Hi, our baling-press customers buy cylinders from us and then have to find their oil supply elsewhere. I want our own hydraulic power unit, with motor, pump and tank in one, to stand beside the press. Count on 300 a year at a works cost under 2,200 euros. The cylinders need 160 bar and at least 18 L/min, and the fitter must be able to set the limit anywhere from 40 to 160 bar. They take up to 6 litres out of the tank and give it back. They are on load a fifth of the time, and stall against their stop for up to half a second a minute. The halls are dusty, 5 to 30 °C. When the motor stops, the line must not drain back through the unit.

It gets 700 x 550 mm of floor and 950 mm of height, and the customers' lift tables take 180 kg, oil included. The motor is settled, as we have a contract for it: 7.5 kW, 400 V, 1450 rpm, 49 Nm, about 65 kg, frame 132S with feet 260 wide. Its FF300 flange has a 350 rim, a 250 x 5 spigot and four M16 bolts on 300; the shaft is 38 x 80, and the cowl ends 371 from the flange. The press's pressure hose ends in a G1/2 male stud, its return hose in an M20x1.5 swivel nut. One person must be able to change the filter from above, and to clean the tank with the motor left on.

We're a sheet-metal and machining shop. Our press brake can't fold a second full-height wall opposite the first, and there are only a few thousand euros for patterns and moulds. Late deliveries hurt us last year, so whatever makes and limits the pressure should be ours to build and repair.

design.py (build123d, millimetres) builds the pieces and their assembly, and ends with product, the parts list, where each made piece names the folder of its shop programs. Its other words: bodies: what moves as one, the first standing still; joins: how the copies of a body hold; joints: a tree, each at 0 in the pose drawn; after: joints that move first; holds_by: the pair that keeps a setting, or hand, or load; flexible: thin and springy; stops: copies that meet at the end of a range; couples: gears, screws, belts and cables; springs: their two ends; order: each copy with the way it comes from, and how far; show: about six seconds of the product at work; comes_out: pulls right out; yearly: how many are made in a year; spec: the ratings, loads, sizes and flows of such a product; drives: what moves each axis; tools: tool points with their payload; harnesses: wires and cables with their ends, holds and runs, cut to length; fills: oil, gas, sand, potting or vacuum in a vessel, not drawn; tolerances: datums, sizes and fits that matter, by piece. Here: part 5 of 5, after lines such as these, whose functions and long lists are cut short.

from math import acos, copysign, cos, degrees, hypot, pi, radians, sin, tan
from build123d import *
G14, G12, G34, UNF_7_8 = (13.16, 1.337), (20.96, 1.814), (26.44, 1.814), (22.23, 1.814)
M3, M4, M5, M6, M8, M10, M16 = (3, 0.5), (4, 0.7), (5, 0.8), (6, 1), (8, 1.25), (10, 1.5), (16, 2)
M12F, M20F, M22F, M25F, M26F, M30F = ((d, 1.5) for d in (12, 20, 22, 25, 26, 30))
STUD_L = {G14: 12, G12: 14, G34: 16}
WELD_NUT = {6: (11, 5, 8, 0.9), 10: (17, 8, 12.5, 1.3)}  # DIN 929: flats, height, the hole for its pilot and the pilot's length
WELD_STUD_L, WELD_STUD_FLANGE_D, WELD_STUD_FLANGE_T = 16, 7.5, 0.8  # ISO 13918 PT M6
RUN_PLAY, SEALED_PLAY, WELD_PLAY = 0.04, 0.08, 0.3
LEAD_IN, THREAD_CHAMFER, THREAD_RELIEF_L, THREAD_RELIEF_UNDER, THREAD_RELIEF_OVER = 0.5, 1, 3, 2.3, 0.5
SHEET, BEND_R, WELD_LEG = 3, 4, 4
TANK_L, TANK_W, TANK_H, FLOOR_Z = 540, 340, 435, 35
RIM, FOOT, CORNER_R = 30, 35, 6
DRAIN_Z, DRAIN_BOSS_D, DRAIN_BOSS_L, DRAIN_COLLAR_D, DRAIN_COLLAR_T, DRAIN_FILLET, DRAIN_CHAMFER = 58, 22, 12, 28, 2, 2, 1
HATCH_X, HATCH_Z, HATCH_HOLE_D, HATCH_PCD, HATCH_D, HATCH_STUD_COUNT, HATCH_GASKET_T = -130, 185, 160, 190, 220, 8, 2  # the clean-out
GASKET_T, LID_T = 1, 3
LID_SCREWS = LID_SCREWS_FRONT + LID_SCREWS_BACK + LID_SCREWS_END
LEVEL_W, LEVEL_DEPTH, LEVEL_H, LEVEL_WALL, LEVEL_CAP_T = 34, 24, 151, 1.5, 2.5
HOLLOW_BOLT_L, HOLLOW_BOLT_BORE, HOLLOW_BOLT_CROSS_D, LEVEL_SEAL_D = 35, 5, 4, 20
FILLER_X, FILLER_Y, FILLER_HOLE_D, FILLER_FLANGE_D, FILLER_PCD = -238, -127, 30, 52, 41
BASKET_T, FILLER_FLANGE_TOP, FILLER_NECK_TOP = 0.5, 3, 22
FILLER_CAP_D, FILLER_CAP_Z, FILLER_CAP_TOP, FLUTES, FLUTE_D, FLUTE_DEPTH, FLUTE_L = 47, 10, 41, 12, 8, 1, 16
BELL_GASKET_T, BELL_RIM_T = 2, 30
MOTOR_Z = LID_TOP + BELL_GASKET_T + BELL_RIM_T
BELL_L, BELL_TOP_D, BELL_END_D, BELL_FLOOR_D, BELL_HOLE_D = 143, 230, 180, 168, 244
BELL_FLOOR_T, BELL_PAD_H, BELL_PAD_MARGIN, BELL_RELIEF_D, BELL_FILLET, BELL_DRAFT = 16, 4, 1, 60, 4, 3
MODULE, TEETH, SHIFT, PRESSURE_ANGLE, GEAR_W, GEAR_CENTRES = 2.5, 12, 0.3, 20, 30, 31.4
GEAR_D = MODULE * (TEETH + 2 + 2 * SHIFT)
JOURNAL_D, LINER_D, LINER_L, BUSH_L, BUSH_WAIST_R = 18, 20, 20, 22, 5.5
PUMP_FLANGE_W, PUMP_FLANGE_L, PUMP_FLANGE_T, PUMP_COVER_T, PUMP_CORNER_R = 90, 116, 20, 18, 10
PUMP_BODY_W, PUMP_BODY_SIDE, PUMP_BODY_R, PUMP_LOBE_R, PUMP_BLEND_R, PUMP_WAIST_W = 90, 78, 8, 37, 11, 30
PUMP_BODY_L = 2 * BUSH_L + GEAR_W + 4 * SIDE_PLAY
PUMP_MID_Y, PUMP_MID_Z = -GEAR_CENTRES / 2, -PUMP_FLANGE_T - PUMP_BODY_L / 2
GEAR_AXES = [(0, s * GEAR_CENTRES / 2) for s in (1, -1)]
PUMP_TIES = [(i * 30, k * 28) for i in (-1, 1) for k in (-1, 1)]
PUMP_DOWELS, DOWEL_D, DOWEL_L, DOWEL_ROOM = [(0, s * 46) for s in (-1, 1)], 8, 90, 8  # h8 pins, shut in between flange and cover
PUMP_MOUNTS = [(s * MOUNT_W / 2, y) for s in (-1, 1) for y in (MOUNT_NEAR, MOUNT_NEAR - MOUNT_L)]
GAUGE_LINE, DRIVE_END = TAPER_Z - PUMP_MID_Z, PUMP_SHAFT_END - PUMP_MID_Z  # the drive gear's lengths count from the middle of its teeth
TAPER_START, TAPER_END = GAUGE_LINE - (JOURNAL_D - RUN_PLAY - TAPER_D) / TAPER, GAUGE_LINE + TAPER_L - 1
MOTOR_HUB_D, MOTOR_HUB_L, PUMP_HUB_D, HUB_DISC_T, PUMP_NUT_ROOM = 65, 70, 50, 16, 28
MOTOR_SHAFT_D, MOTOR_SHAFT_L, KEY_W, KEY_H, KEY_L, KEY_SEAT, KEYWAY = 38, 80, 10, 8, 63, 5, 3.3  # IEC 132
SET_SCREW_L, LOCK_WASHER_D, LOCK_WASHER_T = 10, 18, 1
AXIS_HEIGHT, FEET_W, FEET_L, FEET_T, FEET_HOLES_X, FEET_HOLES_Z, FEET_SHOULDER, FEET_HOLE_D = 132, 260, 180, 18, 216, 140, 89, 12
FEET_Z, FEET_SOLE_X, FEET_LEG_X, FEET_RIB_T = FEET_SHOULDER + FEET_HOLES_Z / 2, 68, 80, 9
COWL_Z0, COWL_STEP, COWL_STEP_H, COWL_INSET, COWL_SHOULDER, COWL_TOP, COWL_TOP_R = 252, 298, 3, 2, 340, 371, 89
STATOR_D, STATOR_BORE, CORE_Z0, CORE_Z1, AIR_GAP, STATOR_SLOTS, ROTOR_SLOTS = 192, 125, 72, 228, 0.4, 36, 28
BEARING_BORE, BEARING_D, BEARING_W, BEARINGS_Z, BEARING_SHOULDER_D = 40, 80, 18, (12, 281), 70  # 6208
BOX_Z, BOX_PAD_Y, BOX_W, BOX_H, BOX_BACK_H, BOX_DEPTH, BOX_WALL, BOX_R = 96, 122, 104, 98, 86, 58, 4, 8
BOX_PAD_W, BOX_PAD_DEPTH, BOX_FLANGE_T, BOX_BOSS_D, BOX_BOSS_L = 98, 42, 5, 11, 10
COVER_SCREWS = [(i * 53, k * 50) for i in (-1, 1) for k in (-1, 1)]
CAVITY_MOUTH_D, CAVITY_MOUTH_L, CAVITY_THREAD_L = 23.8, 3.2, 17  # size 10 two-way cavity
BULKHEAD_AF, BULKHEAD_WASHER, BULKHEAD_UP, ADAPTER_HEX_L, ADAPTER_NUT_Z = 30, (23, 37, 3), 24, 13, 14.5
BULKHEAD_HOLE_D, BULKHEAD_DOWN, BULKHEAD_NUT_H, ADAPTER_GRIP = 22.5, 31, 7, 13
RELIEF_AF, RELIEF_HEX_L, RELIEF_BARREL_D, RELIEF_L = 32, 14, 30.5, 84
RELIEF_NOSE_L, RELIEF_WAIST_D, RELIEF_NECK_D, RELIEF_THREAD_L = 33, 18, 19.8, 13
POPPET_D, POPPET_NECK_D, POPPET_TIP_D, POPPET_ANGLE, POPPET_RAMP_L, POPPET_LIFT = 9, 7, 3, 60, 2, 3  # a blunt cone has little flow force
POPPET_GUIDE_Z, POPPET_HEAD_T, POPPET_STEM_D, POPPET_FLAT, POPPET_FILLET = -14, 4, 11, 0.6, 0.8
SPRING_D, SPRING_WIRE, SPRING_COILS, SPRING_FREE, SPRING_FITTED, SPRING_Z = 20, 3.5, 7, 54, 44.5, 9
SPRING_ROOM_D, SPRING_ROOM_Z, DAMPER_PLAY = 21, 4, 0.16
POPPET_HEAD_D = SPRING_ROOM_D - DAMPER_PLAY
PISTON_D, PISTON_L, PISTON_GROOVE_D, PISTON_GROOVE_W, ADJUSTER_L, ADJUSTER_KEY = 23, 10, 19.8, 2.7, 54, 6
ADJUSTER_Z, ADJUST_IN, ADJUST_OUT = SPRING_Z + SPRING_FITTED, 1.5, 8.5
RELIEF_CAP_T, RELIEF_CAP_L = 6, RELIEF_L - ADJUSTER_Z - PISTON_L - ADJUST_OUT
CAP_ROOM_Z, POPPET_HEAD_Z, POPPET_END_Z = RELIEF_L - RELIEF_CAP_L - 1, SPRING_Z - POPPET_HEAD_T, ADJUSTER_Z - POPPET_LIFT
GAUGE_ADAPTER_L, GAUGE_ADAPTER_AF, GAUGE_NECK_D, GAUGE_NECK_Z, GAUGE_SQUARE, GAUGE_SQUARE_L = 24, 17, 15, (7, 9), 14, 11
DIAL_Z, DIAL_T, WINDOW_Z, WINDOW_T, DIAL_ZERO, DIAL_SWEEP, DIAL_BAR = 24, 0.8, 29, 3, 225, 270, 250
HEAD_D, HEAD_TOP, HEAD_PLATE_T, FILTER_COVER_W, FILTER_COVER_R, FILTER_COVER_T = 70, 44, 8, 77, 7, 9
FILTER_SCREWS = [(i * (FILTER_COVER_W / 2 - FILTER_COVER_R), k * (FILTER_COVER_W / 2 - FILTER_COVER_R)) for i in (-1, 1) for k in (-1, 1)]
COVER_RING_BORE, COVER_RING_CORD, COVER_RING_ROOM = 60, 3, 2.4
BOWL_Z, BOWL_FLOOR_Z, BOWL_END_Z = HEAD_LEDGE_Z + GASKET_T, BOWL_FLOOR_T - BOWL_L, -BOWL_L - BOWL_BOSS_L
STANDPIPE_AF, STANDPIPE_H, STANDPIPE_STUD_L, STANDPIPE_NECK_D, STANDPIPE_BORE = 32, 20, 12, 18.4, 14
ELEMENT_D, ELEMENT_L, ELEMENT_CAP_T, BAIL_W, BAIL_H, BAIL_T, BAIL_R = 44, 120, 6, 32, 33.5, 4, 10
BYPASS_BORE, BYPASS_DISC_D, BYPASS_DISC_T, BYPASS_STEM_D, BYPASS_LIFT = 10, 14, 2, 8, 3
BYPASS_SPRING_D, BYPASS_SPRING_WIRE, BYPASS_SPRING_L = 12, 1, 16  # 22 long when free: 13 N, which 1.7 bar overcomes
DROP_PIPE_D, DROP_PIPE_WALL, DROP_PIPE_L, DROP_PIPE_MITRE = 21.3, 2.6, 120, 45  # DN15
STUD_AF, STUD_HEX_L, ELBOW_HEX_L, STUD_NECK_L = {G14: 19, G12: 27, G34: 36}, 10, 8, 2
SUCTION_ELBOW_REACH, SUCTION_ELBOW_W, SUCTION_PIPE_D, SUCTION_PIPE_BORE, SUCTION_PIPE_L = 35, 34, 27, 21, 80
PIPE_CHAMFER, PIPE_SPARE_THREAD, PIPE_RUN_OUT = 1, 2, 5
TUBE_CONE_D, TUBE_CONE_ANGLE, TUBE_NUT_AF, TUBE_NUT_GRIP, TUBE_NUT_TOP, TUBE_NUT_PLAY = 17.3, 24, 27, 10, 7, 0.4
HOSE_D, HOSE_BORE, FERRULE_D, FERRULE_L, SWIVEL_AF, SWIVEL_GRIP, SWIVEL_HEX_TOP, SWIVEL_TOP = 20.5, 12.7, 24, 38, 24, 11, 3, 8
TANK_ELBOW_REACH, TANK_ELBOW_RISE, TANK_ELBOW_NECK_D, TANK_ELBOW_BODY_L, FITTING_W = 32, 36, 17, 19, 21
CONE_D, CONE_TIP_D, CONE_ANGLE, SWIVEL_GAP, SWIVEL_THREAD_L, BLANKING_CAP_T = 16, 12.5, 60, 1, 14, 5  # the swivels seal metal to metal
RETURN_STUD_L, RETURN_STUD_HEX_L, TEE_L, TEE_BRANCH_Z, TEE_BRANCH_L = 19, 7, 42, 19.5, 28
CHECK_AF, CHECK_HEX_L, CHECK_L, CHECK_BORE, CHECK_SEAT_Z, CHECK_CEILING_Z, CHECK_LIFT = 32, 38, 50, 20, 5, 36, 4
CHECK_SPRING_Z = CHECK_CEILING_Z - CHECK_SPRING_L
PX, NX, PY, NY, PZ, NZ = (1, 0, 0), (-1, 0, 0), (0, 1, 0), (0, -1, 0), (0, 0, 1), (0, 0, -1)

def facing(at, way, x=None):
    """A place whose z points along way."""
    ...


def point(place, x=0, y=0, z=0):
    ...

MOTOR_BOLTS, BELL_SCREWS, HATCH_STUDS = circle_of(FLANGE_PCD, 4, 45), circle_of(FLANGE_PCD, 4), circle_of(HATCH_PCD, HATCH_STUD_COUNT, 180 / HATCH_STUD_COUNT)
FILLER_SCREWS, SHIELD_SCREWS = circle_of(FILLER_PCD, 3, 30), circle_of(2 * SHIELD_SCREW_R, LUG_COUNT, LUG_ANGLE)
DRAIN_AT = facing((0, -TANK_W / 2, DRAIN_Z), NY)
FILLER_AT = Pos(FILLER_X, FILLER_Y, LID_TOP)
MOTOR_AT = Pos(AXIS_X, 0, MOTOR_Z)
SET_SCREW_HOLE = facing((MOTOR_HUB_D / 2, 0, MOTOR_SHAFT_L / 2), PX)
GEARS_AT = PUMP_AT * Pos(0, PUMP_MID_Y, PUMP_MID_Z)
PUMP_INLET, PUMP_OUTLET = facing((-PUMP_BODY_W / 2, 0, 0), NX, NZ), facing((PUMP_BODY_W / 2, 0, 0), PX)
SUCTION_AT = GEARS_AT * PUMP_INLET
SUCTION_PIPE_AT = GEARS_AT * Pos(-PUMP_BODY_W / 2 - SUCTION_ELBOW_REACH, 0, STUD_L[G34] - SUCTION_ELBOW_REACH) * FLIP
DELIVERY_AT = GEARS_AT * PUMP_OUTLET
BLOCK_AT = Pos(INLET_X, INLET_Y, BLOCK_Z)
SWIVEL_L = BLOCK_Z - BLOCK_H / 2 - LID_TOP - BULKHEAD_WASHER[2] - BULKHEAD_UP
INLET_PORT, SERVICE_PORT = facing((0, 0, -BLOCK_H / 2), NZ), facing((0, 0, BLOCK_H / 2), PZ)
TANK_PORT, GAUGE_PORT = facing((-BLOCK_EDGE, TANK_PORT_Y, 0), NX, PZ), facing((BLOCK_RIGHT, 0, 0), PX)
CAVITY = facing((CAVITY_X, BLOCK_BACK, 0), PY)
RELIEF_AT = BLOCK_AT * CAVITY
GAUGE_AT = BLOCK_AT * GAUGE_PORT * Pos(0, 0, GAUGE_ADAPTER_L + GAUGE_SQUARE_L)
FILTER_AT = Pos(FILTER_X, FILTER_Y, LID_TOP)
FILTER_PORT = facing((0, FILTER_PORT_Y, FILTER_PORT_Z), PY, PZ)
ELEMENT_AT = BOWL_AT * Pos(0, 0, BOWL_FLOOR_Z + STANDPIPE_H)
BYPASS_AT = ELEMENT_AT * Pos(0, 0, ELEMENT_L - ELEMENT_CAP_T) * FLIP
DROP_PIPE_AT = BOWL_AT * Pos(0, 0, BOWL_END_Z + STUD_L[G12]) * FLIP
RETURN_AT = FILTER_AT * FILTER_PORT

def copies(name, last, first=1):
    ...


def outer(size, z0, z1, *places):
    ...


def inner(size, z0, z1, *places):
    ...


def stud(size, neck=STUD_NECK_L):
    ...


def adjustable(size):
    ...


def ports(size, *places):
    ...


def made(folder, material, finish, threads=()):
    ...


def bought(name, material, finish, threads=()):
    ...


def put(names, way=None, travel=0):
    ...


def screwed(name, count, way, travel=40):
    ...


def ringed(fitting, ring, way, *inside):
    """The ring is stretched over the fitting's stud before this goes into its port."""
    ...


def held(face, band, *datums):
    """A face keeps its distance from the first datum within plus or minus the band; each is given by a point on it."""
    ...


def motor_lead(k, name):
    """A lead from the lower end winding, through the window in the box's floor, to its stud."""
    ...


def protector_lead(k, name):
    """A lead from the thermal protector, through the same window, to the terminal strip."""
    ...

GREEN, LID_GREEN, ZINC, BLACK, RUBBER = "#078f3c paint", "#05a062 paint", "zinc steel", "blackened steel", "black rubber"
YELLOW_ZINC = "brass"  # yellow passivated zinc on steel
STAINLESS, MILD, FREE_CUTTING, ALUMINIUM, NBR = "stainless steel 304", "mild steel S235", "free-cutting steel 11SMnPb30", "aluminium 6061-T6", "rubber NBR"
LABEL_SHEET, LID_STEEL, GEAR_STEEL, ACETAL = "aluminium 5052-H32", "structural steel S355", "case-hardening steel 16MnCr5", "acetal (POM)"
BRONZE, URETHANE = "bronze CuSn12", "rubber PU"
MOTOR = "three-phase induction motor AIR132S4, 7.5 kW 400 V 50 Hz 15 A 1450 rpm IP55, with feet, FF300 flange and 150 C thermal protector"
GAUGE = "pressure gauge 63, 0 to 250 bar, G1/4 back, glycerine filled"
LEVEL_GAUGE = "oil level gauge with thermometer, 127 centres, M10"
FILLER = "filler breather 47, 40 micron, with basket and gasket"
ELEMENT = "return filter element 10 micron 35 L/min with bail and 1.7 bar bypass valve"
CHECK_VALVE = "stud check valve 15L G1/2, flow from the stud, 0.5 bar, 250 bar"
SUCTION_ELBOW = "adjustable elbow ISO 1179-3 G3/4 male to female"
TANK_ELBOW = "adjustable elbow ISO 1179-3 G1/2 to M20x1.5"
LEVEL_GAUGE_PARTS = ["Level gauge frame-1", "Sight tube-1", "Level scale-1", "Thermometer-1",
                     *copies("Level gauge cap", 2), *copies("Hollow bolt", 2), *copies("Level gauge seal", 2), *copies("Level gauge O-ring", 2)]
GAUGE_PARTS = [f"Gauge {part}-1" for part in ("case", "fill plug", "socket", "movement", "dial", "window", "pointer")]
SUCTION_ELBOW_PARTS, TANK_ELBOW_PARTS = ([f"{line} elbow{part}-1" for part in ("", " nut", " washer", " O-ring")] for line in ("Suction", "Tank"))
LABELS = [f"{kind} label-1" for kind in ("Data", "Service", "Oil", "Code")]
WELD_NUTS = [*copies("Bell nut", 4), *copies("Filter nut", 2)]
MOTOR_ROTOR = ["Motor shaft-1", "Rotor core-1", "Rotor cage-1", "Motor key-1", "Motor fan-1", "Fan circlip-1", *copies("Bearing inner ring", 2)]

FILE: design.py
MOTOR_CASE = ["Motor frame-1", "Motor flange-1", "Motor rear shield-1", "Stator core-1", "Stator winding-1", "Wave washer-1", "Fan cowl-1",
              "Rating plate-1", "Terminal box-1", "Terminal board-1", "Thermal protector-1", "Terminal strip-1", *copies("Strip contact", 2),
              *copies("Bearing outer ring", 2), *copies("Motor seal", 2), *copies("Flange screw", 3), *copies("Shield screw", 3),
              *copies("Cowl screw", 3), *copies("Earth screw", 2), *copies("Terminal stud", 6),
              *copies("Terminal link", 3), *copies("Terminal nut", 12), *copies("Bearing balls", 2),
              *copies("Slot liner", STATOR_SLOTS), "Box gasket-1", *copies("Box screw", 4), *copies("Board screw", 2), "Strip screw-1",
              *copies("Cable gland", 2), *copies("Gland disc", 2), *copies("Gland seal", 2)]

product = {
    "name": "Hydraulic power unit",
    "yearly": 300,
    "pieces": {
        "Trough": made("trough", STAINLESS, "stainless steel"),
        "Back wall": made("back_wall", STAINLESS, "stainless steel"),
        "End plate": made("end_plate", STAINLESS, "stainless steel"),
        "Weld bead": bought("TIG filler rod ER308L 2.4", STAINLESS, "steel"),  # drawn as laid
        "Baffle": made("baffle", STAINLESS, "stainless steel"),
        "Drain boss": made("drain_boss", STAINLESS, "stainless steel", inner(G14, DRAIN_BOSS_L, -SHEET)),
        "Drain seal": bought("sealing ring DIN 7603 14x18x1.5", "copper", "copper"),
        "Drain plug": bought("plug DIN 908 G1/4", MILD, YELLOW_ZINC, stud(G14, 0)),
        "Thermostat boss": made("drain_boss", STAINLESS, "stainless steel", inner(G14, DRAIN_BOSS_L, -SHEET)),
        "Thermostat seal": bought("sealing ring DIN 7603 14x18x1.5", "copper", "copper"),
        "Oil thermostat": bought("bimetal oil thermostat G1/4, opens at 60 C, 24 V 2 A, M12 connector", "brass C360", "brass", stud(G14, 0)),
        "Clean-out stud": bought("weld stud ISO 13918 PT M6x16 A2", STAINLESS, "stainless steel", outer(M6, WELD_STUD_L, HATCH_GASKET_T)),
        "Clean-out gasket": made("clean_out_gasket", NBR, RUBBER),
        "Clean-out cover": made("clean_out_cover", STAINLESS, "stainless steel"),
        "Clean-out washer": {"bought": "ISO7089 M6"},
        "Clean-out nut": {"bought": "ISO7040 M6"},
        "Data label": made("data_label", LABEL_SHEET, "#3fd148 paint"),
        "Service label": made("service_label", LABEL_SHEET, "aluminium"),
        "Oil label": made("oil_label", LABEL_SHEET, "aluminium"),
        "Code label": made("code_label", LABEL_SHEET, "aluminium"),
        "Level gauge frame": bought(LEVEL_GAUGE, ALUMINIUM, "aluminium"),
        "Level gauge cap": bought(LEVEL_GAUGE, "PA6", "black plastic"),
        "Sight tube": bought(LEVEL_GAUGE, "PA6", "clear"),
        "Level scale": bought(LEVEL_GAUGE, ALUMINIUM, "white paint"),
        "Thermometer": bought(LEVEL_GAUGE, "glass", "#8c1c28 paint"),
        "Hollow bolt": bought(LEVEL_GAUGE, MILD, ZINC, outer(M10, -LEVEL_DEPTH, -HOLLOW_BOLT_L)),
        "Level gauge seal": bought(LEVEL_GAUGE, NBR, RUBBER),
        "Level gauge O-ring": bought(LEVEL_GAUGE, NBR, RUBBER),
        "Level gauge nut": {"bought": "ISO4035 M10"},

        "Lid gasket": made("lid_gasket", NBR, RUBBER),
        "Lid": made("lid", LID_STEEL, LID_GREEN, inner(M4, LID_T, 0, *[Pos(FILLER_X + x, FILLER_Y + y) for x, y in FILLER_SCREWS])),
        "Lid washer": {"bought": "ISO7089 M6"},
        "Lid screw": {"bought": "ISO4762 M6x18", "finish": ZINC},
        "Lid nut": {"bought": "ISO7040 M6"},
        "Filler gasket": bought(FILLER, "cork", RUBBER),
        "Filler basket": bought(FILLER, "PA6", "white plastic"),
        "Filler neck": bought(FILLER, "steel DC01", "chrome", outer(M30F, FILLER_NECK_TOP, FILLER_CAP_Z - 2)),
        "Filler screw": {"bought": "ISO7045 M4x8"},
        "Filler cap": bought(FILLER, "steel DC01", "chrome", inner(M30F, FILLER_CAP_Z, FILLER_NECK_TOP)),
        "Breather foam": bought(FILLER, "foam", "dark grey plastic"),

        "Bell gasket": made("bell_gasket", NBR, RUBBER),
        "Bell housing": made("bell_housing", "aluminium A356", "aluminium",
                             inner(M16, 0, -BELL_RIM_T, *map(Pos, MOTOR_BOLTS)) + inner(M8, -BELL_L, BELL_FLOOR_T - BELL_L, *map(Pos, PUMP_MOUNTS))),
        "Bell screw": {"bought": "ISO4762 M10x35"},
        "Bell nut": bought("weld nut DIN 929 M10", MILD, LID_GREEN, inner(M10, 0, WELD_NUT[10][1])),

        "Motor hub": made("motor_hub", ALUMINIUM, "aluminium", inner(M8, 0, (MOTOR_SHAFT_D - MOTOR_HUB_D) / 2 + KEYWAY, SET_SCREW_HOLE)),
        "Hub set screw": {"bought": f"ISO4026 M8x{SET_SCREW_L}"},
        "Spider": made("spider", URETHANE, "#e8a020 plastic"),  # 92 Shore A: the coupling winds up about 2 degrees at 49 N m
        "Pump hub": made("pump_hub", ALUMINIUM, "aluminium"),
        "Woodruff key": bought("Woodruff key DIN 6888 4x6.5", "steel C45", "steel"),
        "Hub washer": {"bought": "ISO7089 M12"},
        "Hub lock washer": bought("serrated lock washer 13x18x1", "spring steel", BLACK),
        "Hub nut": {"bought": "ISO4035 M12x1.5"},

        "Pump flange": made("pump_flange", ALUMINIUM, "aluminium", inner(M10, -PUMP_FLANGE_T, 0, *[Pos(x, y + PUMP_MID_Y) for x, y in PUMP_TIES])),
        "Pump body": made("pump_body", ALUMINIUM, "aluminium", ports(G34, PUMP_INLET) + ports(G12, PUMP_OUTLET)),
        "Pump cover": made("pump_cover", ALUMINIUM, "aluminium"),
        "Drive gear": made("drive_gear", GEAR_STEEL, "steel", outer(M12F, DRIVE_END, TAPER_END + THREAD_RELIEF_L)),
        "Driven gear": made("driven_gear", GEAR_STEEL, "steel"),
        "Bush block": made("bush_block", BRONZE, "bronze"),
        "Bearing liner": bought("wrapped plain bush, PTFE lined, 18x20x20", "phosphor bronze", "bronze"),
        "Pressure seal": made("pressure_seal", NBR, RUBBER),
        "Back-up strip": made("back_up_strip", ACETAL, "white plastic"),
        "Body ring": bought("O-ring 63x2 NBR 90, laid in an oval groove", NBR, RUBBER),
        "Pump dowel": {"bought": f"ISO2338 {DOWEL_D}x{DOWEL_L}"},
        "Shaft seal": bought("radial shaft seal 18x30x7 NBR", NBR, RUBBER),
        "Seal circlip": bought("circlip DIN 472 30x1.2", "spring steel", BLACK) | {"flexible": True},
        "Tie washer": {"bought": "ISO7089 M10"},
        "Tie bolt": {"bought": "ISO4762 M10x110"},
        "Pump washer": bought("bonded sealing washer M8, 8.7x14x1", MILD, ZINC),  # one ring with its NBR lip
        "Pump screw": {"bought": "ISO4762 M8x35"},

        "Suction elbow": bought(SUCTION_ELBOW, MILD, ZINC, adjustable(G34) + ports(G34, facing((SUCTION_ELBOW_REACH, 0, SUCTION_ELBOW_REACH), PX))),
        "Suction elbow nut": bought(SUCTION_ELBOW, MILD, ZINC, inner(G34, 0, ELBOW_HEX_L)),
        "Suction elbow washer": bought(SUCTION_ELBOW, MILD, ZINC),
        "Suction elbow O-ring": bought(SUCTION_ELBOW, NBR, RUBBER),
        "Suction pipe": made("suction_pipe", MILD, "steel", outer(G34, 0, STUD_L[G34] + PIPE_SPARE_THREAD)
                             + outer(G34, SUCTION_PIPE_L, SUCTION_PIPE_L - STUD_L[G34] - PIPE_SPARE_THREAD)),
        "Strainer": bought("suction strainer G3/4, 125 micron, 40 L/min", STAINLESS, "stainless steel", inner(G34, 0, STUD_L[G34] + PIPE_SPARE_THREAD)),
        "Check valve": bought(CHECK_VALVE, MILD, ZINC, stud(G12) + outer(M22F, CHECK_L, CHECK_HEX_L)),
        "Check poppet": bought(CHECK_VALVE, GEAR_STEEL, "steel"),
        "Check spring": bought(CHECK_VALVE, "spring steel", "steel"),
        "Pressure tube": made("pressure_tube", MILD, "steel"),
        "Cutting ring": bought("cutting ring 15L", GEAR_STEEL, ZINC),
        "Tube nut": bought("union nut 15L", MILD, ZINC, inner(M22F, -TUBE_NUT_GRIP, SWIVEL_GAP)),
        "Bulkhead": bought("bulkhead coupling 15L to G1/2", MILD, ZINC, outer(M22F, 0, -BULKHEAD_DOWN) + outer(G12, STUD_HEX_L, BULKHEAD_UP)),
        "Bulkhead washer": bought("plain washer 23x37x3", MILD, ZINC),  # ISO 7092, bedded in sealant
        "Bulkhead nut": bought("bulkhead lock nut M22x1.5", MILD, ZINC, inner(M22F, 0, BULKHEAD_NUT_H)),
        "Swivel adapter": bought("adapter G1/2 male to G1/2 swivel nut", MILD, ZINC, stud(G12) + inner(G12, SWIVEL_L + ADAPTER_GRIP, SWIVEL_L - SWIVEL_GAP)),
        "Tank elbow": bought(TANK_ELBOW, MILD, YELLOW_ZINC,
                             adjustable(G12) + outer(M20F, TANK_ELBOW_RISE, TANK_ELBOW_RISE - SWIVEL_THREAD_L, facing((0, 0, TANK_ELBOW_REACH), PX))),
        "Tank elbow nut": bought(TANK_ELBOW, MILD, YELLOW_ZINC, inner(G12, 0, ELBOW_HEX_L)),
        "Tank elbow washer": bought(TANK_ELBOW, MILD, YELLOW_ZINC),
        "Tank elbow O-ring": bought(TANK_ELBOW, NBR, RUBBER),
        "Hose end": bought("crimp hose end DN12, straight, M20x1.5 swivel", MILD, ZINC, inner(M20F, -SWIVEL_GRIP, SWIVEL_GAP)),
        "Hose": bought("compact hydraulic hose SAE 100R17 DN12, 210 bar, bend radius 90", NBR, RUBBER),
        "Hose elbow": bought("crimp hose end DN12, 90 degrees, M20x1.5 swivel", MILD, ZINC, inner(M20F, -SWIVEL_GRIP, SWIVEL_GAP)),
        "Return stud": bought("stud coupling G1/2 to M20x1.5", MILD, ZINC, stud(G12) + outer(M20F, RETURN_STUD_L, RETURN_STUD_HEX_L)),
        "Return tee": bought("swivel nut run tee M20x1.5", MILD, ZINC, inner(M20F, -SWIVEL_GRIP, SWIVEL_GAP) + outer(M20F, TEE_L, TEE_BRANCH_Z + FITTING_W / 2)
                             + outer(M20F, TEE_BRANCH_L, TEE_BRANCH_L - SWIVEL_THREAD_L, facing((0, 0, TEE_BRANCH_Z), PX))),
        "Return cap": bought("blanking cap M20x1.5", MILD, ZINC, inner(M20F, -SWIVEL_GRIP, SWIVEL_GAP)),
        "Port ring": bought("profile sealing ring DIN 3869 G1/2", NBR, RUBBER),

        "Valve block": made("valve_block", "steel C45", ZINC, ports(G12, INLET_PORT, SERVICE_PORT, TANK_PORT) + ports(G14, GAUGE_PORT)
                            + inner(UNF_7_8, -CAVITY_MOUTH_L, -CAVITY_THREAD_L, CAVITY)),
        "Service seal": bought("bonded sealing washer G1/2, 21.5x28.7x2.5", MILD, ZINC),  # one ring with its NBR lip
        "Service plug": bought("plug DIN 908 G1/2", MILD, ZINC, stud(G12, 0)),
        "Relief body": made("relief_body", FREE_CUTTING, BLACK,
                            outer(UNF_7_8, -RELIEF_THREAD_L, -CAVITY_MOUTH_L) + inner(M26F, RELIEF_L, CAP_ROOM_Z + THREAD_RELIEF_L)),
        "Nose O-ring": {"bought": "ORING 13x1.8", "material": NBR},  # 90 Shore A, as it bears the full pressure
        "Neck O-ring": {"bought": "ORING 19.5x2.5", "material": NBR},
        "Relief seat": made("relief_seat", "bearing steel 100Cr6", "steel"),
        "Relief poppet": made("relief_poppet", "bearing steel 100Cr6", "steel"),
        "Relief spring": made("relief_spring", "spring steel", "steel"),
        "Adjusting screw": made("adjusting_screw", FREE_CUTTING, BLACK, outer(M12F, ADJUSTER_L, PISTON_L + THREAD_RELIEF_L)),
        "Adjuster O-ring": {"bought": "ORING 19.5x2", "material": NBR},
        "Relief cap": made("relief_cap", FREE_CUTTING, BLACK, outer(M26F, -RELIEF_CAP_L, -THREAD_RELIEF_L) + inner(M12F, RELIEF_CAP_T, -RELIEF_CAP_L)),
        "Lock nut": {"bought": "ISO4035 M12x1.5"},
        "Gauge adapter": bought("gauge adapter G1/4 male to female", MILD, ZINC, stud(G14) + ports(G14, Pos(0, 0, GAUGE_ADAPTER_L))),
        "Gauge ring": bought("profile sealing ring DIN 3869 G1/4", NBR, RUBBER),
        "Gauge washer": bought("gauge sealing washer EN 837 G1/4", "copper", "copper"),
        "Gauge case": bought(GAUGE, STAINLESS, "chrome"),
        "Gauge fill plug": bought(GAUGE, NBR, RUBBER),
        "Gauge socket": bought(GAUGE, "brass C360", "brass", outer(G14, -GAUGE_SQUARE_L, -GAUGE_SQUARE_L - STUD_L[G14])),
        "Gauge movement": bought(GAUGE, "brass C260", "brass"),
        "Gauge dial": bought(GAUGE, "aluminium 5052-H32", "white paint"),
        "Gauge window": bought(GAUGE, "glass", "clear"),
        "Gauge pointer": bought(GAUGE, "aluminium 5052-H32", "black paint"),

        "Filter gasket": made("filter_gasket", NBR, RUBBER),
        "Filter head": made("filter_head", "aluminium A356", "aluminium", ports(G12, FILTER_PORT)
                            + inner(M5, HEAD_TOP, HEAD_TOP - HEAD_PLATE_T, *map(Pos, FILTER_SCREWS))),
        "Bowl gasket": made("bowl_gasket", NBR, RUBBER),
        "Filter bowl": made("filter_bowl", ALUMINIUM, "aluminium", inner(G12, BOWL_END_Z, BOWL_FLOOR_Z)),
        "Standpipe": made("standpipe", ALUMINIUM, "aluminium", outer(G12, -STANDPIPE_STUD_L, -THREAD_RELIEF_L)),
        "Drop pipe": made("drop_pipe", MILD, "steel", outer(G12, 0, STUD_L[G12] + PIPE_SPARE_THREAD)),
        "Filter element": bought(ELEMENT, "PA6", "#e6dcb4 plastic"),
        "Element O-ring": bought(ELEMENT, NBR, RUBBER),
        "Bypass poppet": bought(ELEMENT, "PA6", "black plastic"),
        "Bypass spring": bought(ELEMENT, "spring steel", "steel"),
        "Element spring": made("element_spring", "spring steel", "steel"),
        "Filter cover": made("filter_cover", ALUMINIUM, "black paint"),
        "Cover O-ring": {"bought": f"ORING {COVER_RING_BORE}x{COVER_RING_CORD}", "material": NBR},
        "Filter cover screw": {"bought": "ISO4762 M5x16", "finish": ZINC},
        "Filter washer": {"bought": "ISO7089 M6"},
        "Filter screw": {"bought": "ISO4762 M6x20", "finish": ZINC},
        "Filter nut": bought("weld nut DIN 929 M6", MILD, LID_GREEN, inner(M6, 0, WELD_NUT[6][1])),

        "Motor frame": bought(MOTOR, "cast iron", GREEN),
        "Motor flange": bought(MOTOR, "cast iron", GREEN),
        "Motor rear shield": bought(MOTOR, "cast iron", GREEN),
        "Flange screw": bought(MOTOR, "bolt steel 23MnB4", ZINC),
        "Shield screw": bought(MOTOR, "bolt steel 23MnB4", ZINC),
        "Stator core": bought(MOTOR, "electrical steel M400-50A", "steel"),
        "Slot liner": bought(MOTOR, "aramid paper", "#e6dcb4 plastic"),
        "Stator winding": bought(MOTOR, "copper winding", "copper"),
        "Thermal protector": bought(MOTOR, "PBT-GF30", "white plastic"),
        "Rotor core": bought(MOTOR, "electrical steel M400-50A", "steel"),
        "Rotor cage": bought(MOTOR, "aluminium 1350", "aluminium"),
        "Motor shaft": bought(MOTOR, "steel C45", "steel"),
        "Motor key": bought(MOTOR, "steel C45", "steel"),
        "Bearing inner ring": bought(MOTOR, "bearing steel 100Cr6", "steel"),
        "Bearing outer ring": bought(MOTOR, "bearing steel 100Cr6", "steel"),
        "Bearing balls": bought(MOTOR, "bearing steel 100Cr6", "steel"),
        "Wave washer": bought(MOTOR, "spring steel", BLACK) | {"flexible": True},
        "Motor seal": bought(MOTOR, NBR, RUBBER),
        "Motor fan": bought(MOTOR, "PP", "black plastic"),
        "Fan circlip": bought(MOTOR, "spring steel", BLACK),
        "Fan cowl": bought(MOTOR, "steel DC01", GREEN),
        "Cowl screw": bought(MOTOR, MILD, YELLOW_ZINC),
        "Rating plate": bought(MOTOR, "aluminium 5052-H32", "aluminium"),
        "Earth screw": bought(MOTOR, MILD, ZINC),
        "Terminal box": bought(MOTOR, "aluminium A380", GREEN, inner(M5, BOX_DEPTH, BOX_DEPTH - BOX_BOSS_L, *map(Pos, COVER_SCREWS))),
        "Box gasket": bought(MOTOR, NBR, RUBBER),
        "Box screw": bought(MOTOR, MILD, ZINC),
        "Terminal gasket": bought(MOTOR, NBR, RUBBER),
        "Terminal cover": bought(MOTOR, "aluminium A380", GREEN),
        "Terminal cover screw": {"bought": "ISO7045 M5x16", "finish": YELLOW_ZINC},
        "Terminal board": bought(MOTOR, "BMC", "#d8d2c0 plastic"),
        "Board screw": bought(MOTOR, MILD, ZINC),
        "Terminal stud": bought(MOTOR, "brass C360", "brass"),
        "Terminal link": bought(MOTOR, "brass C260", "brass"),
        "Terminal nut": bought(MOTOR, "brass C360", "brass"),
        "Terminal strip": bought(MOTOR, "PA6", "white plastic"),
        "Strip screw": bought(MOTOR, MILD, ZINC),
        "Strip contact": bought(MOTOR, "brass C360", "brass"),
        "Cable gland": bought(MOTOR, "PA6", "black plastic"),
        "Gland disc": bought(MOTOR, "PA6", "black plastic"),
        "Gland seal": bought(MOTOR, NBR, RUBBER),
        "Motor washer": {"bought": "ISO7089 M16"},
        "Motor bolt": {"bought": "ISO4017 M16x40", "finish": ZINC},
    },
    "bodies": {
        "tank": ["Trough-1"],
        # The spider twists a little under load, and the motor's bearing balls run round too
        "rotor": [*MOTOR_ROTOR, "Motor hub-1", "Hub set screw-1", "Spider-1", "Pump hub-1", "Woodruff key-1", "Hub washer-1", "Hub lock washer-1",
                  "Hub nut-1", "Drive gear-1"],
        "idler": ["Driven gear-1"],
        "check": ["Check poppet-1"],
        "poppet": ["Relief poppet-1"],
        "adjuster": ["Adjusting screw-1", "Adjuster O-ring-1"],
        "lock nut": ["Lock nut-1"],
        "pointer": ["Gauge pointer-1"],
        "bypass": ["Bypass poppet-1"],
        "cap": ["Filler cap-1", "Breather foam-1"],
    },
    "joins": [
        ["Back wall-1", "Trough-1", "weld"],  # TIG butt seam
        ["Drain boss-1", "Trough-1", "weld"],  # TIG fillet
        ["Thermostat boss-1", "Back wall-1", "weld"],  # TIG fillet
        *[[name, "Back wall-1", "weld"] for name in copies("Clean-out stud", HATCH_STUD_COUNT)],  # stud welds, which leave the wall whole
        *[[name, "Lid-1", "weld"] for name in WELD_NUTS],  # projection welds: bell housing and filter unbolt from above
        # At the rim's four corners the weld fills the groove beside the bend, and is ground flush for the lid's gasket.
        *[[piece, wall, "weld"] for piece in ("End plate-1", "End plate-2", "Baffle-1") for wall in ("Trough-1", "Back wall-1")],  # TIG fillets
        *[[f"Weld bead-{k}", f"End plate-{k}", "weld"] for k in (1, 2)],
        *[[name, "Trough-1", "glue"] for name in LABELS],
        *[[f"Bearing liner-{k + 1}", f"Bush block-{k // 2 + 1}", "press"] for k in range(4)],  # sold oversize, drawn as fitted
        ["Shaft seal-1", "Pump flange-1", "press"],  # sold oversize, drawn as fitted
        ["Relief seat-1", "Relief body-1", "press"],
        *[[ring, "Pressure tube-1", "crimp"] for ring in copies("Cutting ring", 2)],  # their nuts and cones close them, and they bite into the tube
        ["Hose end-1", "Hose-1", "crimp"],
        ["Hose elbow-1", "Hose-1", "crimp"],
        ["Gauge case-1", "Gauge window-1", "crimp"],
        ["Gauge dial-1", "Gauge case-1", "press"],
        ["Gauge fill plug-1", "Gauge case-1", "press"],
    ],
    "joints": [
        {"name": "pump drive", "type": "hinge", "on": "tank", "moves": "rotor", "at": point(MOTOR_AT, z=BEARINGS_Z[0]), "axis": NZ},
        {"name": "driven gear", "type": "hinge", "on": "tank", "moves": "idler", "at": point(GEARS_AT, *GEAR_AXES[1]), "axis": NZ},
        {"name": "check valve", "type": "slide", "on": "tank", "moves": "check", "at": point(DELIVERY_AT, z=CHECK_SPRING_Z), "axis": PX,
         "range": [0, CHECK_LIFT], "holds_by": "load"},
        {"name": "relief", "type": "slide", "on": "tank", "moves": "poppet", "at": point(RELIEF_AT), "axis": PY, "range": [0, POPPET_LIFT], "holds_by": "load"},
        {"name": "pressure setting", "type": "screw", "on": "tank", "moves": "adjuster", "at": point(RELIEF_AT, z=RELIEF_L), "axis": PY, "pitch": M12F[1],
         "range": [-360 * ADJUST_IN / M12F[1], 360 * ADJUST_OUT / M12F[1]], "after": {"lock": 540}, "holds_by": ["Lock nut-1", "Relief cap-1"]},
        {"name": "lock", "type": "screw", "on": "adjuster", "moves": "lock nut", "at": point(RELIEF_AT, z=RELIEF_L + RELIEF_CAP_T), "axis": PY,
         "pitch": M12F[1], "range": [0, 360 * (ADJUSTER_Z + ADJUSTER_L - RELIEF_L - RELIEF_CAP_T) / M12F[1]], "comes_out": True},
        {"name": "pressure reading", "type": "hinge", "on": "tank", "moves": "pointer", "at": point(GAUGE_AT, z=DIAL_Z), "axis": NX,
         "range": [0, DIAL_SWEEP], "holds_by": "load"},
        {"name": "filter bypass", "type": "slide", "on": "tank", "moves": "bypass", "at": point(BYPASS_AT), "axis": NZ, "range": [0, BYPASS_LIFT], "holds_by": "load"},
        {"name": "filler cap", "type": "screw", "on": "tank", "moves": "cap", "at": point(FILLER_AT, z=FILLER_NECK_TOP), "axis": PZ, "pitch": M30F[1],
         "range": [0, 360 * (FILLER_NECK_TOP - FILLER_CAP_Z) / M30F[1]], "comes_out": True},
    ],
    "stops": [
        {"joint": "check valve", "at": 0, "between": ["Check poppet-1", "Check valve-1"]},
        {"joint": "check valve", "at": CHECK_LIFT, "between": ["Check poppet-1", "Check valve-1"]},
        {"joint": "relief", "at": 0, "between": ["Relief poppet-1", "Relief seat-1"]},
        {"joint": "relief", "at": POPPET_LIFT, "between": ["Relief poppet-1", "Adjusting screw-1"]},
        {"joint": "pressure setting", "at": -360 * ADJUST_IN / M12F[1], "between": ["Adjusting screw-1", "Relief body-1"]},
        {"joint": "pressure setting", "at": 360 * ADJUST_OUT / M12F[1], "between": ["Adjusting screw-1", "Relief cap-1"]},
        {"joint": "filter bypass", "at": 0, "between": ["Bypass poppet-1", "Filter element-1"]},
        {"joint": "filter bypass", "at": BYPASS_LIFT, "between": ["Bypass poppet-1", "Filter element-1"]},
    ],
    "couples": [{"follows": "driven gear", "drive": "pump drive", "ratio": -1, "between": ["Driven gear-1", "Drive gear-1"]}],
    "springs": [
        {"copy": "Check spring-1", "from": ["check", point(DELIVERY_AT, z=CHECK_SPRING_Z)], "to": ["tank", point(DELIVERY_AT, z=CHECK_CEILING_Z)]},
        {"copy": "Relief spring-1", "from": ["poppet", point(RELIEF_AT, z=SPRING_Z)], "to": ["adjuster", point(RELIEF_AT, z=ADJUSTER_Z)]},
        {"copy": "Bypass spring-1", "from": ["bypass", point(BYPASS_AT, z=BYPASS_DISC_T)], "to": ["tank", point(BYPASS_AT, z=BYPASS_DISC_T + BYPASS_SPRING_L)]},
        {"copy": "Element spring-1", "from": ["tank", point(ELEMENT_AT, z=ELEMENT_L)], "to": ["tank", point(FILTER_AT, z=HEAD_TOP)]},
    ],
    "drives": [{"joint": "pump drive", "by": ["Motor frame-1", "Motor shaft-1"], "rated": 49, "peak": 113, "speed": 1450 * 6, "brake": False}],
    "tools": [{"on": "Valve block-1", "at": point(BLOCK_AT * SERVICE_PORT), "payload_kg": 3}],  # the served machine's pressure hose
    # There is no cooler. At 60 C the tank sheds 0.5 kW. The pump loses 1 kW at full load, and 7 kW go into the oil while the relief valve blows.
    # So it may work a quarter of the time and blow for a second a minute; between strokes the served machine opens P to T or stops the motor.
    # The oil stands at the middle of the level gauge: over the pump, and under the bell housing's floor even when hot.
    "fills": [{"in": "Trough-1", "of": "mineral oil", "litres": 50}],
    # Supply: 400 V, three phases, 50 Hz, 15 A, from the served machine's isolator, motor breaker and contactor, which its stop button drops.
    # The fitter's 4 x 2.5 mm2 cable enters by a gland and ends on the earth screw and the right-hand studs: L1 on U1, L3 on V1, L2 on W1.
    # With two phases so changed the motor turns clockwise seen on its fan, as the pump needs; he jogs it and looks before the first run.
    # The motor is the only load. Its six leads carry 8.7 A each, and the three links join them in delta.
    # Its thermal protector is shut when cold. The fitter wires it (TB1, TB2), by the second gland, into the contactor's 24 V coil circuit.
    # The oil thermostat lies in series with it, by pins 1 and 2 of its M12 connector, and stops the motor when the oil reaches 60 C.
    "harnesses": [*(motor_lead(k, name) for k, name in enumerate(("U1", "V1", "W1", "W2", "U2", "V2"))),
                  *(protector_lead(k, name) for k, name in enumerate(("TB1", "TB2")))],
    # Medium thread locker goes on the hub's set screw and nut, the pump, bell and filter screws and the relief cap
    # Sealant goes on the suction pipe, standpipe and drop pipe, the filler screws, and the nuts of the level gauge and the bulkhead
    # The motor, alone or with the lid, hangs upright from a swivel eye in its M10 boss and shackles in its feet's two upper holes.
    # The whole unit is lifted by two slings under its floor, which the end plates keep from sliding off.
    "tolerances": {
        # Body, bush blocks and gears leave 0.12 to 0.28 of end play: the gears turn freely, and the pressure seals stay squeezed.
        "Pump body": held([PUMP_LOBE_R, 0, -PUMP_BODY_L / 2], 0.03, [PUMP_LOBE_R, 0, PUMP_BODY_L / 2], [*GEAR_AXES[0], 0], [*PUMP_DOWELS[0], 0]),
        "Bush block": held([0, 0, 0], 0.02, [GEAR_D / 3, 0, BUSH_L], *([LINER_D / 2, y, BUSH_L / 2] for _, y in GEAR_AXES)),
        **{name: held([GEAR_D / 3, 0, GEAR_W / 2], 0.01, [GEAR_D / 3, 0, -GEAR_W / 2], [(JOURNAL_D - RUN_PLAY) / 2, 0, GEAR_W])
           for name in ("Drive gear", "Driven gear")},
        # The damper's gap
        "Relief body": {"features": [{"at": [SPRING_ROOM_D / 2, 0, SPRING_Z], "size": "H7", "position": 0.03}]},
        "Relief poppet": {"features": [{"at": [POPPET_HEAD_D / 2, 0, SPRING_Z - POPPET_HEAD_T / 2], "size": "h6"}]},
    },
    "order": [
        {"group": "back wall", "steps": [put("Back wall-1"), put(copies("Clean-out stud", HATCH_STUD_COUNT), PY, 20), put("Thermostat boss-1", PY, 20)]},
        put("Trough-1"), put("@back wall", PZ, 20), put("Baffle-1", PZ, 420),
        put("End plate-1", PX, 30), put("End plate-2", NX, 30), put(copies("Weld bead", 2), NZ, 400), put("Drain boss-1", NY, 20),
        put("Drain seal-1", NY, 20), put("Drain plug-1", NY, 30), put("Thermostat seal-1", PY, 20), put("Oil thermostat-1", PY, 50),
        put(LEVEL_GAUGE_PARTS, NY, 50), screwed("Level gauge nut", 2, PY, 20),
        put(LABELS, NY, 40),
        *[{"group": group, "steps": [put(f"Bush block-{k}"), put(copies("Bearing liner", 2 * k, 2 * k - 1), face, 30), put(f"Pressure seal-{k}", back, 10),
                                     put(f"Back-up strip-{k}", back, 10)]}
          for group, k, face, back in (("upper bush", 1, NZ, PZ), ("lower bush", 2, PZ, NZ))],
        {"group": "pump flange", "steps": [put("Pump flange-1"), put("Shaft seal-1", PZ, 20), put("Seal circlip-1", PZ, 20)]},
        {"group": "pump", "steps": [  # the end play is measured with a depth gauge before the pump is shut
            put("Pump body-1"), put(copies("Pump dowel", 2), PZ, 100),
            put("@lower bush", NZ, 40), put("Drive gear-1", PZ, 90), put("Driven gear-1", PZ, 150), put("@upper bush", PZ, 100),
            put("Body ring-1", PZ, 70), put("Body ring-2", NZ, 20), put("@pump flange", PZ, 80), put("Pump cover-1", NZ, 20),
            screwed("Tie washer", 4, NZ), screwed("Tie bolt", 4, NZ, 120)]},
        # On the test bench the pump is run in by steps to 180 bar, so that the teeth cut their track; it is then flushed and must give 20 L/min.
        {"group": "bell", "steps": [
            put("Bell housing-1"), put("@pump", NZ, 60), screwed("Pump washer", 4, NZ, 120), screwed("Pump screw", 4, NZ, 150),
            {"put": ["Woodruff key-1"], "path": [[10, 0, 0], [0, 0, 150]]},
            put("Pump hub-1", PZ, 150), put("Hub washer-1", PZ, 130), put("Hub lock washer-1", PZ, 130), put("Hub nut-1", PZ, 130), put("Spider-1", PZ, 110)]},
        ringed("Check valve-1", "Port ring-1", NX, "Check poppet-1", "Check spring-1"),
        {"group": "lid", "steps": [
            put("Lid-1"), put(WELD_NUTS, NZ, 10), put("Bell gasket-1", PZ, 10), put("@bell", PZ, 260), screwed("Bell screw", 4, PZ, 60),
            put(SUCTION_ELBOW_PARTS, NX, 30), put("Suction pipe-1", NZ, 30), put("Strainer-1", NZ, 30),
            put("@check valve", PX, 30), put("Cutting ring-1", PX, 30), put("Tube nut-1", PX, 30), put("Pressure tube-1", PX, 30),
            *[{"put": [name], "path": [[0, 0, 14.5], [50, 0, 0]]} for name in ("Tube nut-2", "Cutting ring-2")],
            put("Bulkhead washer-1", PZ, 10), put("Bulkhead nut-1", PX, 50), put("Bulkhead-1", PZ, 50),
            put("Filter gasket-1", PZ, 10), put("Filter head-1", PZ, 30), screwed("Filter washer", 2, PZ, 60), screwed("Filter screw", 2, PZ, 70),
            put(["Filler gasket-1", "Filler basket-1", "Filler neck-1"], PZ, 80), screwed("Filler screw", 3, PZ)]},
        put("Lid gasket-1", PZ, 10), put("@lid", PZ, 400),
        screwed("Lid washer", len(LID_SCREWS), PZ), screwed("Lid screw", len(LID_SCREWS), PZ),
        *[{"put": [f"Lid nut-{k + 1}"], "path": [[0, 0, -20], [x / 4, y / 2, 0]]} for k, (x, y) in enumerate(LID_SCREWS)],
        put(["Filler cap-1", "Breather foam-1"], PZ, 30), put("Clean-out gasket-1", PY, 30), put("Clean-out cover-1", PY, 30),
        screwed("Clean-out washer", HATCH_STUD_COUNT, PY), screwed("Clean-out nut", HATCH_STUD_COUNT, PY),
        {"group": "bowl", "steps": [put("Filter bowl-1"), put("Bowl gasket-1", NZ, 170), put("Standpipe-1", PZ, 160), put("Drop pipe-1", NZ, 30)]},
        put("@bowl", PZ, 330),
        put(["Filter element-1", "Element O-ring-1", "Bypass poppet-1", "Bypass spring-1"], PZ, 180), put("Element spring-1", PZ, 50),
        put("Cover O-ring-1", PZ, 20), put("Filter cover-1", PZ, 30), screwed("Filter cover screw", 4, PZ),
        ringed("Return stud-1", "Port ring-3", NY), put("@return stud", PY, 30), put("Return tee-1", PY, 30), put("Return cap-1", PZ, 30),
        {"group": "motor", "steps": [  # it comes from its maker with its leads in and its cover on
            put(MOTOR_CASE + MOTOR_ROTOR), put("Terminal gasket-1", NY, 10), put("Terminal cover-1", NY, 30), screwed("Terminal cover screw", 4, NY),
            put("Motor hub-1", NZ, 90), put("Hub set screw-1", PX, 30)]},
        put("@motor", PZ, 120),
        *[{"put": [f"Motor {part}-{k + 1}"], "path": [[0, 0, lift], [x / 2, y, 0]]} for part, lift in (("washer", 10), ("bolt", 40.5)) for k, (x, y) in enumerate(MOTOR_BOLTS)],
        {"group": "adjuster", "steps": [put("Adjusting screw-1"), put("Adjuster O-ring-1", NY, 20)]},
        {"group": "relief valve", "steps": [  # it is put together full of oil, so that no air stays in its damper
            put("Relief body-1"), put("Relief seat-1", NY, 20), put("Neck O-ring-1", NY, 40), put("Nose O-ring-1", NY, 20),
            put("Relief poppet-1", PY, 120), put("Relief spring-1", PY, 90), put("@adjuster", PY, 50), put("Relief cap-1", PY, 50), put("Lock nut-1", PY, 30)]},
        ringed("Swivel adapter-1", "Port ring-2", PZ), ringed("Gauge adapter-1", "Gauge ring-1", NX),
        {"group": "valve block", "steps": [
            put("Valve block-1"), put("@relief valve", PY, 50), put("@swivel adapter", NZ, 30), put(TANK_ELBOW_PARTS, NX, 30),
            put("Service seal-1", PZ, 10), put("Service plug-1", PZ, 30), put("@gauge adapter", PX, 30)]},
        # A second spanner holds the block whenever its swivel nut, its plug or a hose is tightened or undone.
        put("@valve block", PZ, 40), put("Gauge washer-1", PX, 30), put(GAUGE_PARTS, PX, 40),
        # Both ends are crimped to the hose on the bench, and the hose is bent into place with them
        put("Hose end-1", PZ, 30), put("Hose elbow-1", PY, 30), put("Hose-1", PZ, 60),
        # Filled, the unit is run against its plug: the joints are proved at the highest setting, then the relief valve is set to 177 bar and locked.
    ],
    "show": [
        {"move": {"pump drive": 720, "check valve": CHECK_LIFT, "pressure reading": 60}, "seconds": 1.2},
        {"move": {"pump drive": 2160, "pressure reading": 191, "relief": 0.15}, "seconds": 1.2, "steady": True},
        {"move": {"pump drive": 3120, "lock": 540}, "seconds": 0.8, "steady": True},
        {"move": {"pump drive": 4800, "pressure setting": 1440, "pressure reading": 77}, "seconds": 1.4, "steady": True},
        {"move": {"pump drive": 6480, "pressure setting": 0, "pressure reading": 191}, "seconds": 1.4, "steady": True},
        {"move": {"pump drive": 7200, "lock": 0}, "seconds": 0.6, "steady": True},
    ],
    "spec": {
        "size": [TANK_L + 2 * FOOT, 461, MOTOR_Z + COWL_TOP],
        "grams": 153000,
        "volts": 400, "watts": 7500, "ip": 55,  # the motor's: its power at the shaft, and its sealing
        "mates": [
            ["Valve block-1", "G1/2 port", point(BLOCK_AT * SERVICE_PORT), PZ],
            ["Valve block-1", "G1/4 port", point(BLOCK_AT * GAUGE_PORT), PX],
            ["Valve block-1", "cavity 10", point(RELIEF_AT), PY],
            ["Relief body-1", "cartridge 10", point(RELIEF_AT), PY],
            ["Drain boss-1", "G1/4 port", point(DRAIN_AT, z=DRAIN_BOSS_L), NY],
            ["Filter head-1", "G1/2 port", point(RETURN_AT), PY],
            ["Pump body-1", "G3/4 port", point(SUCTION_AT), NX],
            ["Pump body-1", "G1/2 port", point(DELIVERY_AT), PX],
            ["Pump flange-1", "group 2 pump"],
            ["Bell housing-1", "group 2 mount"],
            ["Bell housing-1", "IEC 160 B5 bell", point(MOTOR_AT), PZ],  # the FF300 face, which this make of frame 132 has too
            ["Motor hub-1", "keyed hub 38"],
            ["Motor frame-1", "IEC 132S feet", point(MOTOR_AT, 0, AXIS_HEIGHT, FEET_Z), PY],
        ],
        "loads": [
            {"joint": "pump drive", "newton_metres": 56},  # the pump's whole flow over the relief valve at its highest setting: a short overload
            *({"in": name, "bar": 205} for name in ("Valve block-1", "Pressure tube-1", "Pump body-1")),
            {"on": "Relief cap-1", "newtons": 250, "way": NZ, "at": point(RELIEF_AT, z=RELIEF_L)},  # a fitter leans on it
        ],
        "flows": [
            {"of": "oil", "bar": 0.2, "in": point(SUCTION_PIPE_AT, z=SUCTION_PIPE_L - 2), "out": point(SUCTION_AT, z=-24), "bore": 19},
            {"of": "oil", "bar": 160, "in": point(DELIVERY_AT, z=-22), "out": point(DELIVERY_AT, z=CHECK_L), "open": {"check valve": CHECK_LIFT},
             "shut": {"check valve": 0}, "bore": CHECK_LIFT / 2},  # the ring round the cone: 80 mm2
            {"of": "oil", "bar": 160, "in": point(DELIVERY_AT, z=CHECK_L), "out": point(BLOCK_AT, z=5), "bore": 10},
            {"of": "oil", "bar": 160, "in": point(BLOCK_AT), "out": point(BLOCK_AT * TANK_PORT), "open": {"relief": POPPET_LIFT}, "shut": {"relief": 0},
             "bore": (POPPET_D - POPPET_NECK_D) / 2},  # the ring round the poppet's neck: 25 mm2, where full flow needs 3
            {"of": "oil", "bar": 3, "in": point(BLOCK_AT * TANK_PORT), "out": point(RETURN_AT), "bore": 9},
            {"of": "oil", "bar": 3, "in": point(RETURN_AT), "out": point(DROP_PIPE_AT, z=DROP_PIPE_L - DROP_PIPE_D), "bore": 0.8},  # between the element's pleats
        ],
    },
}
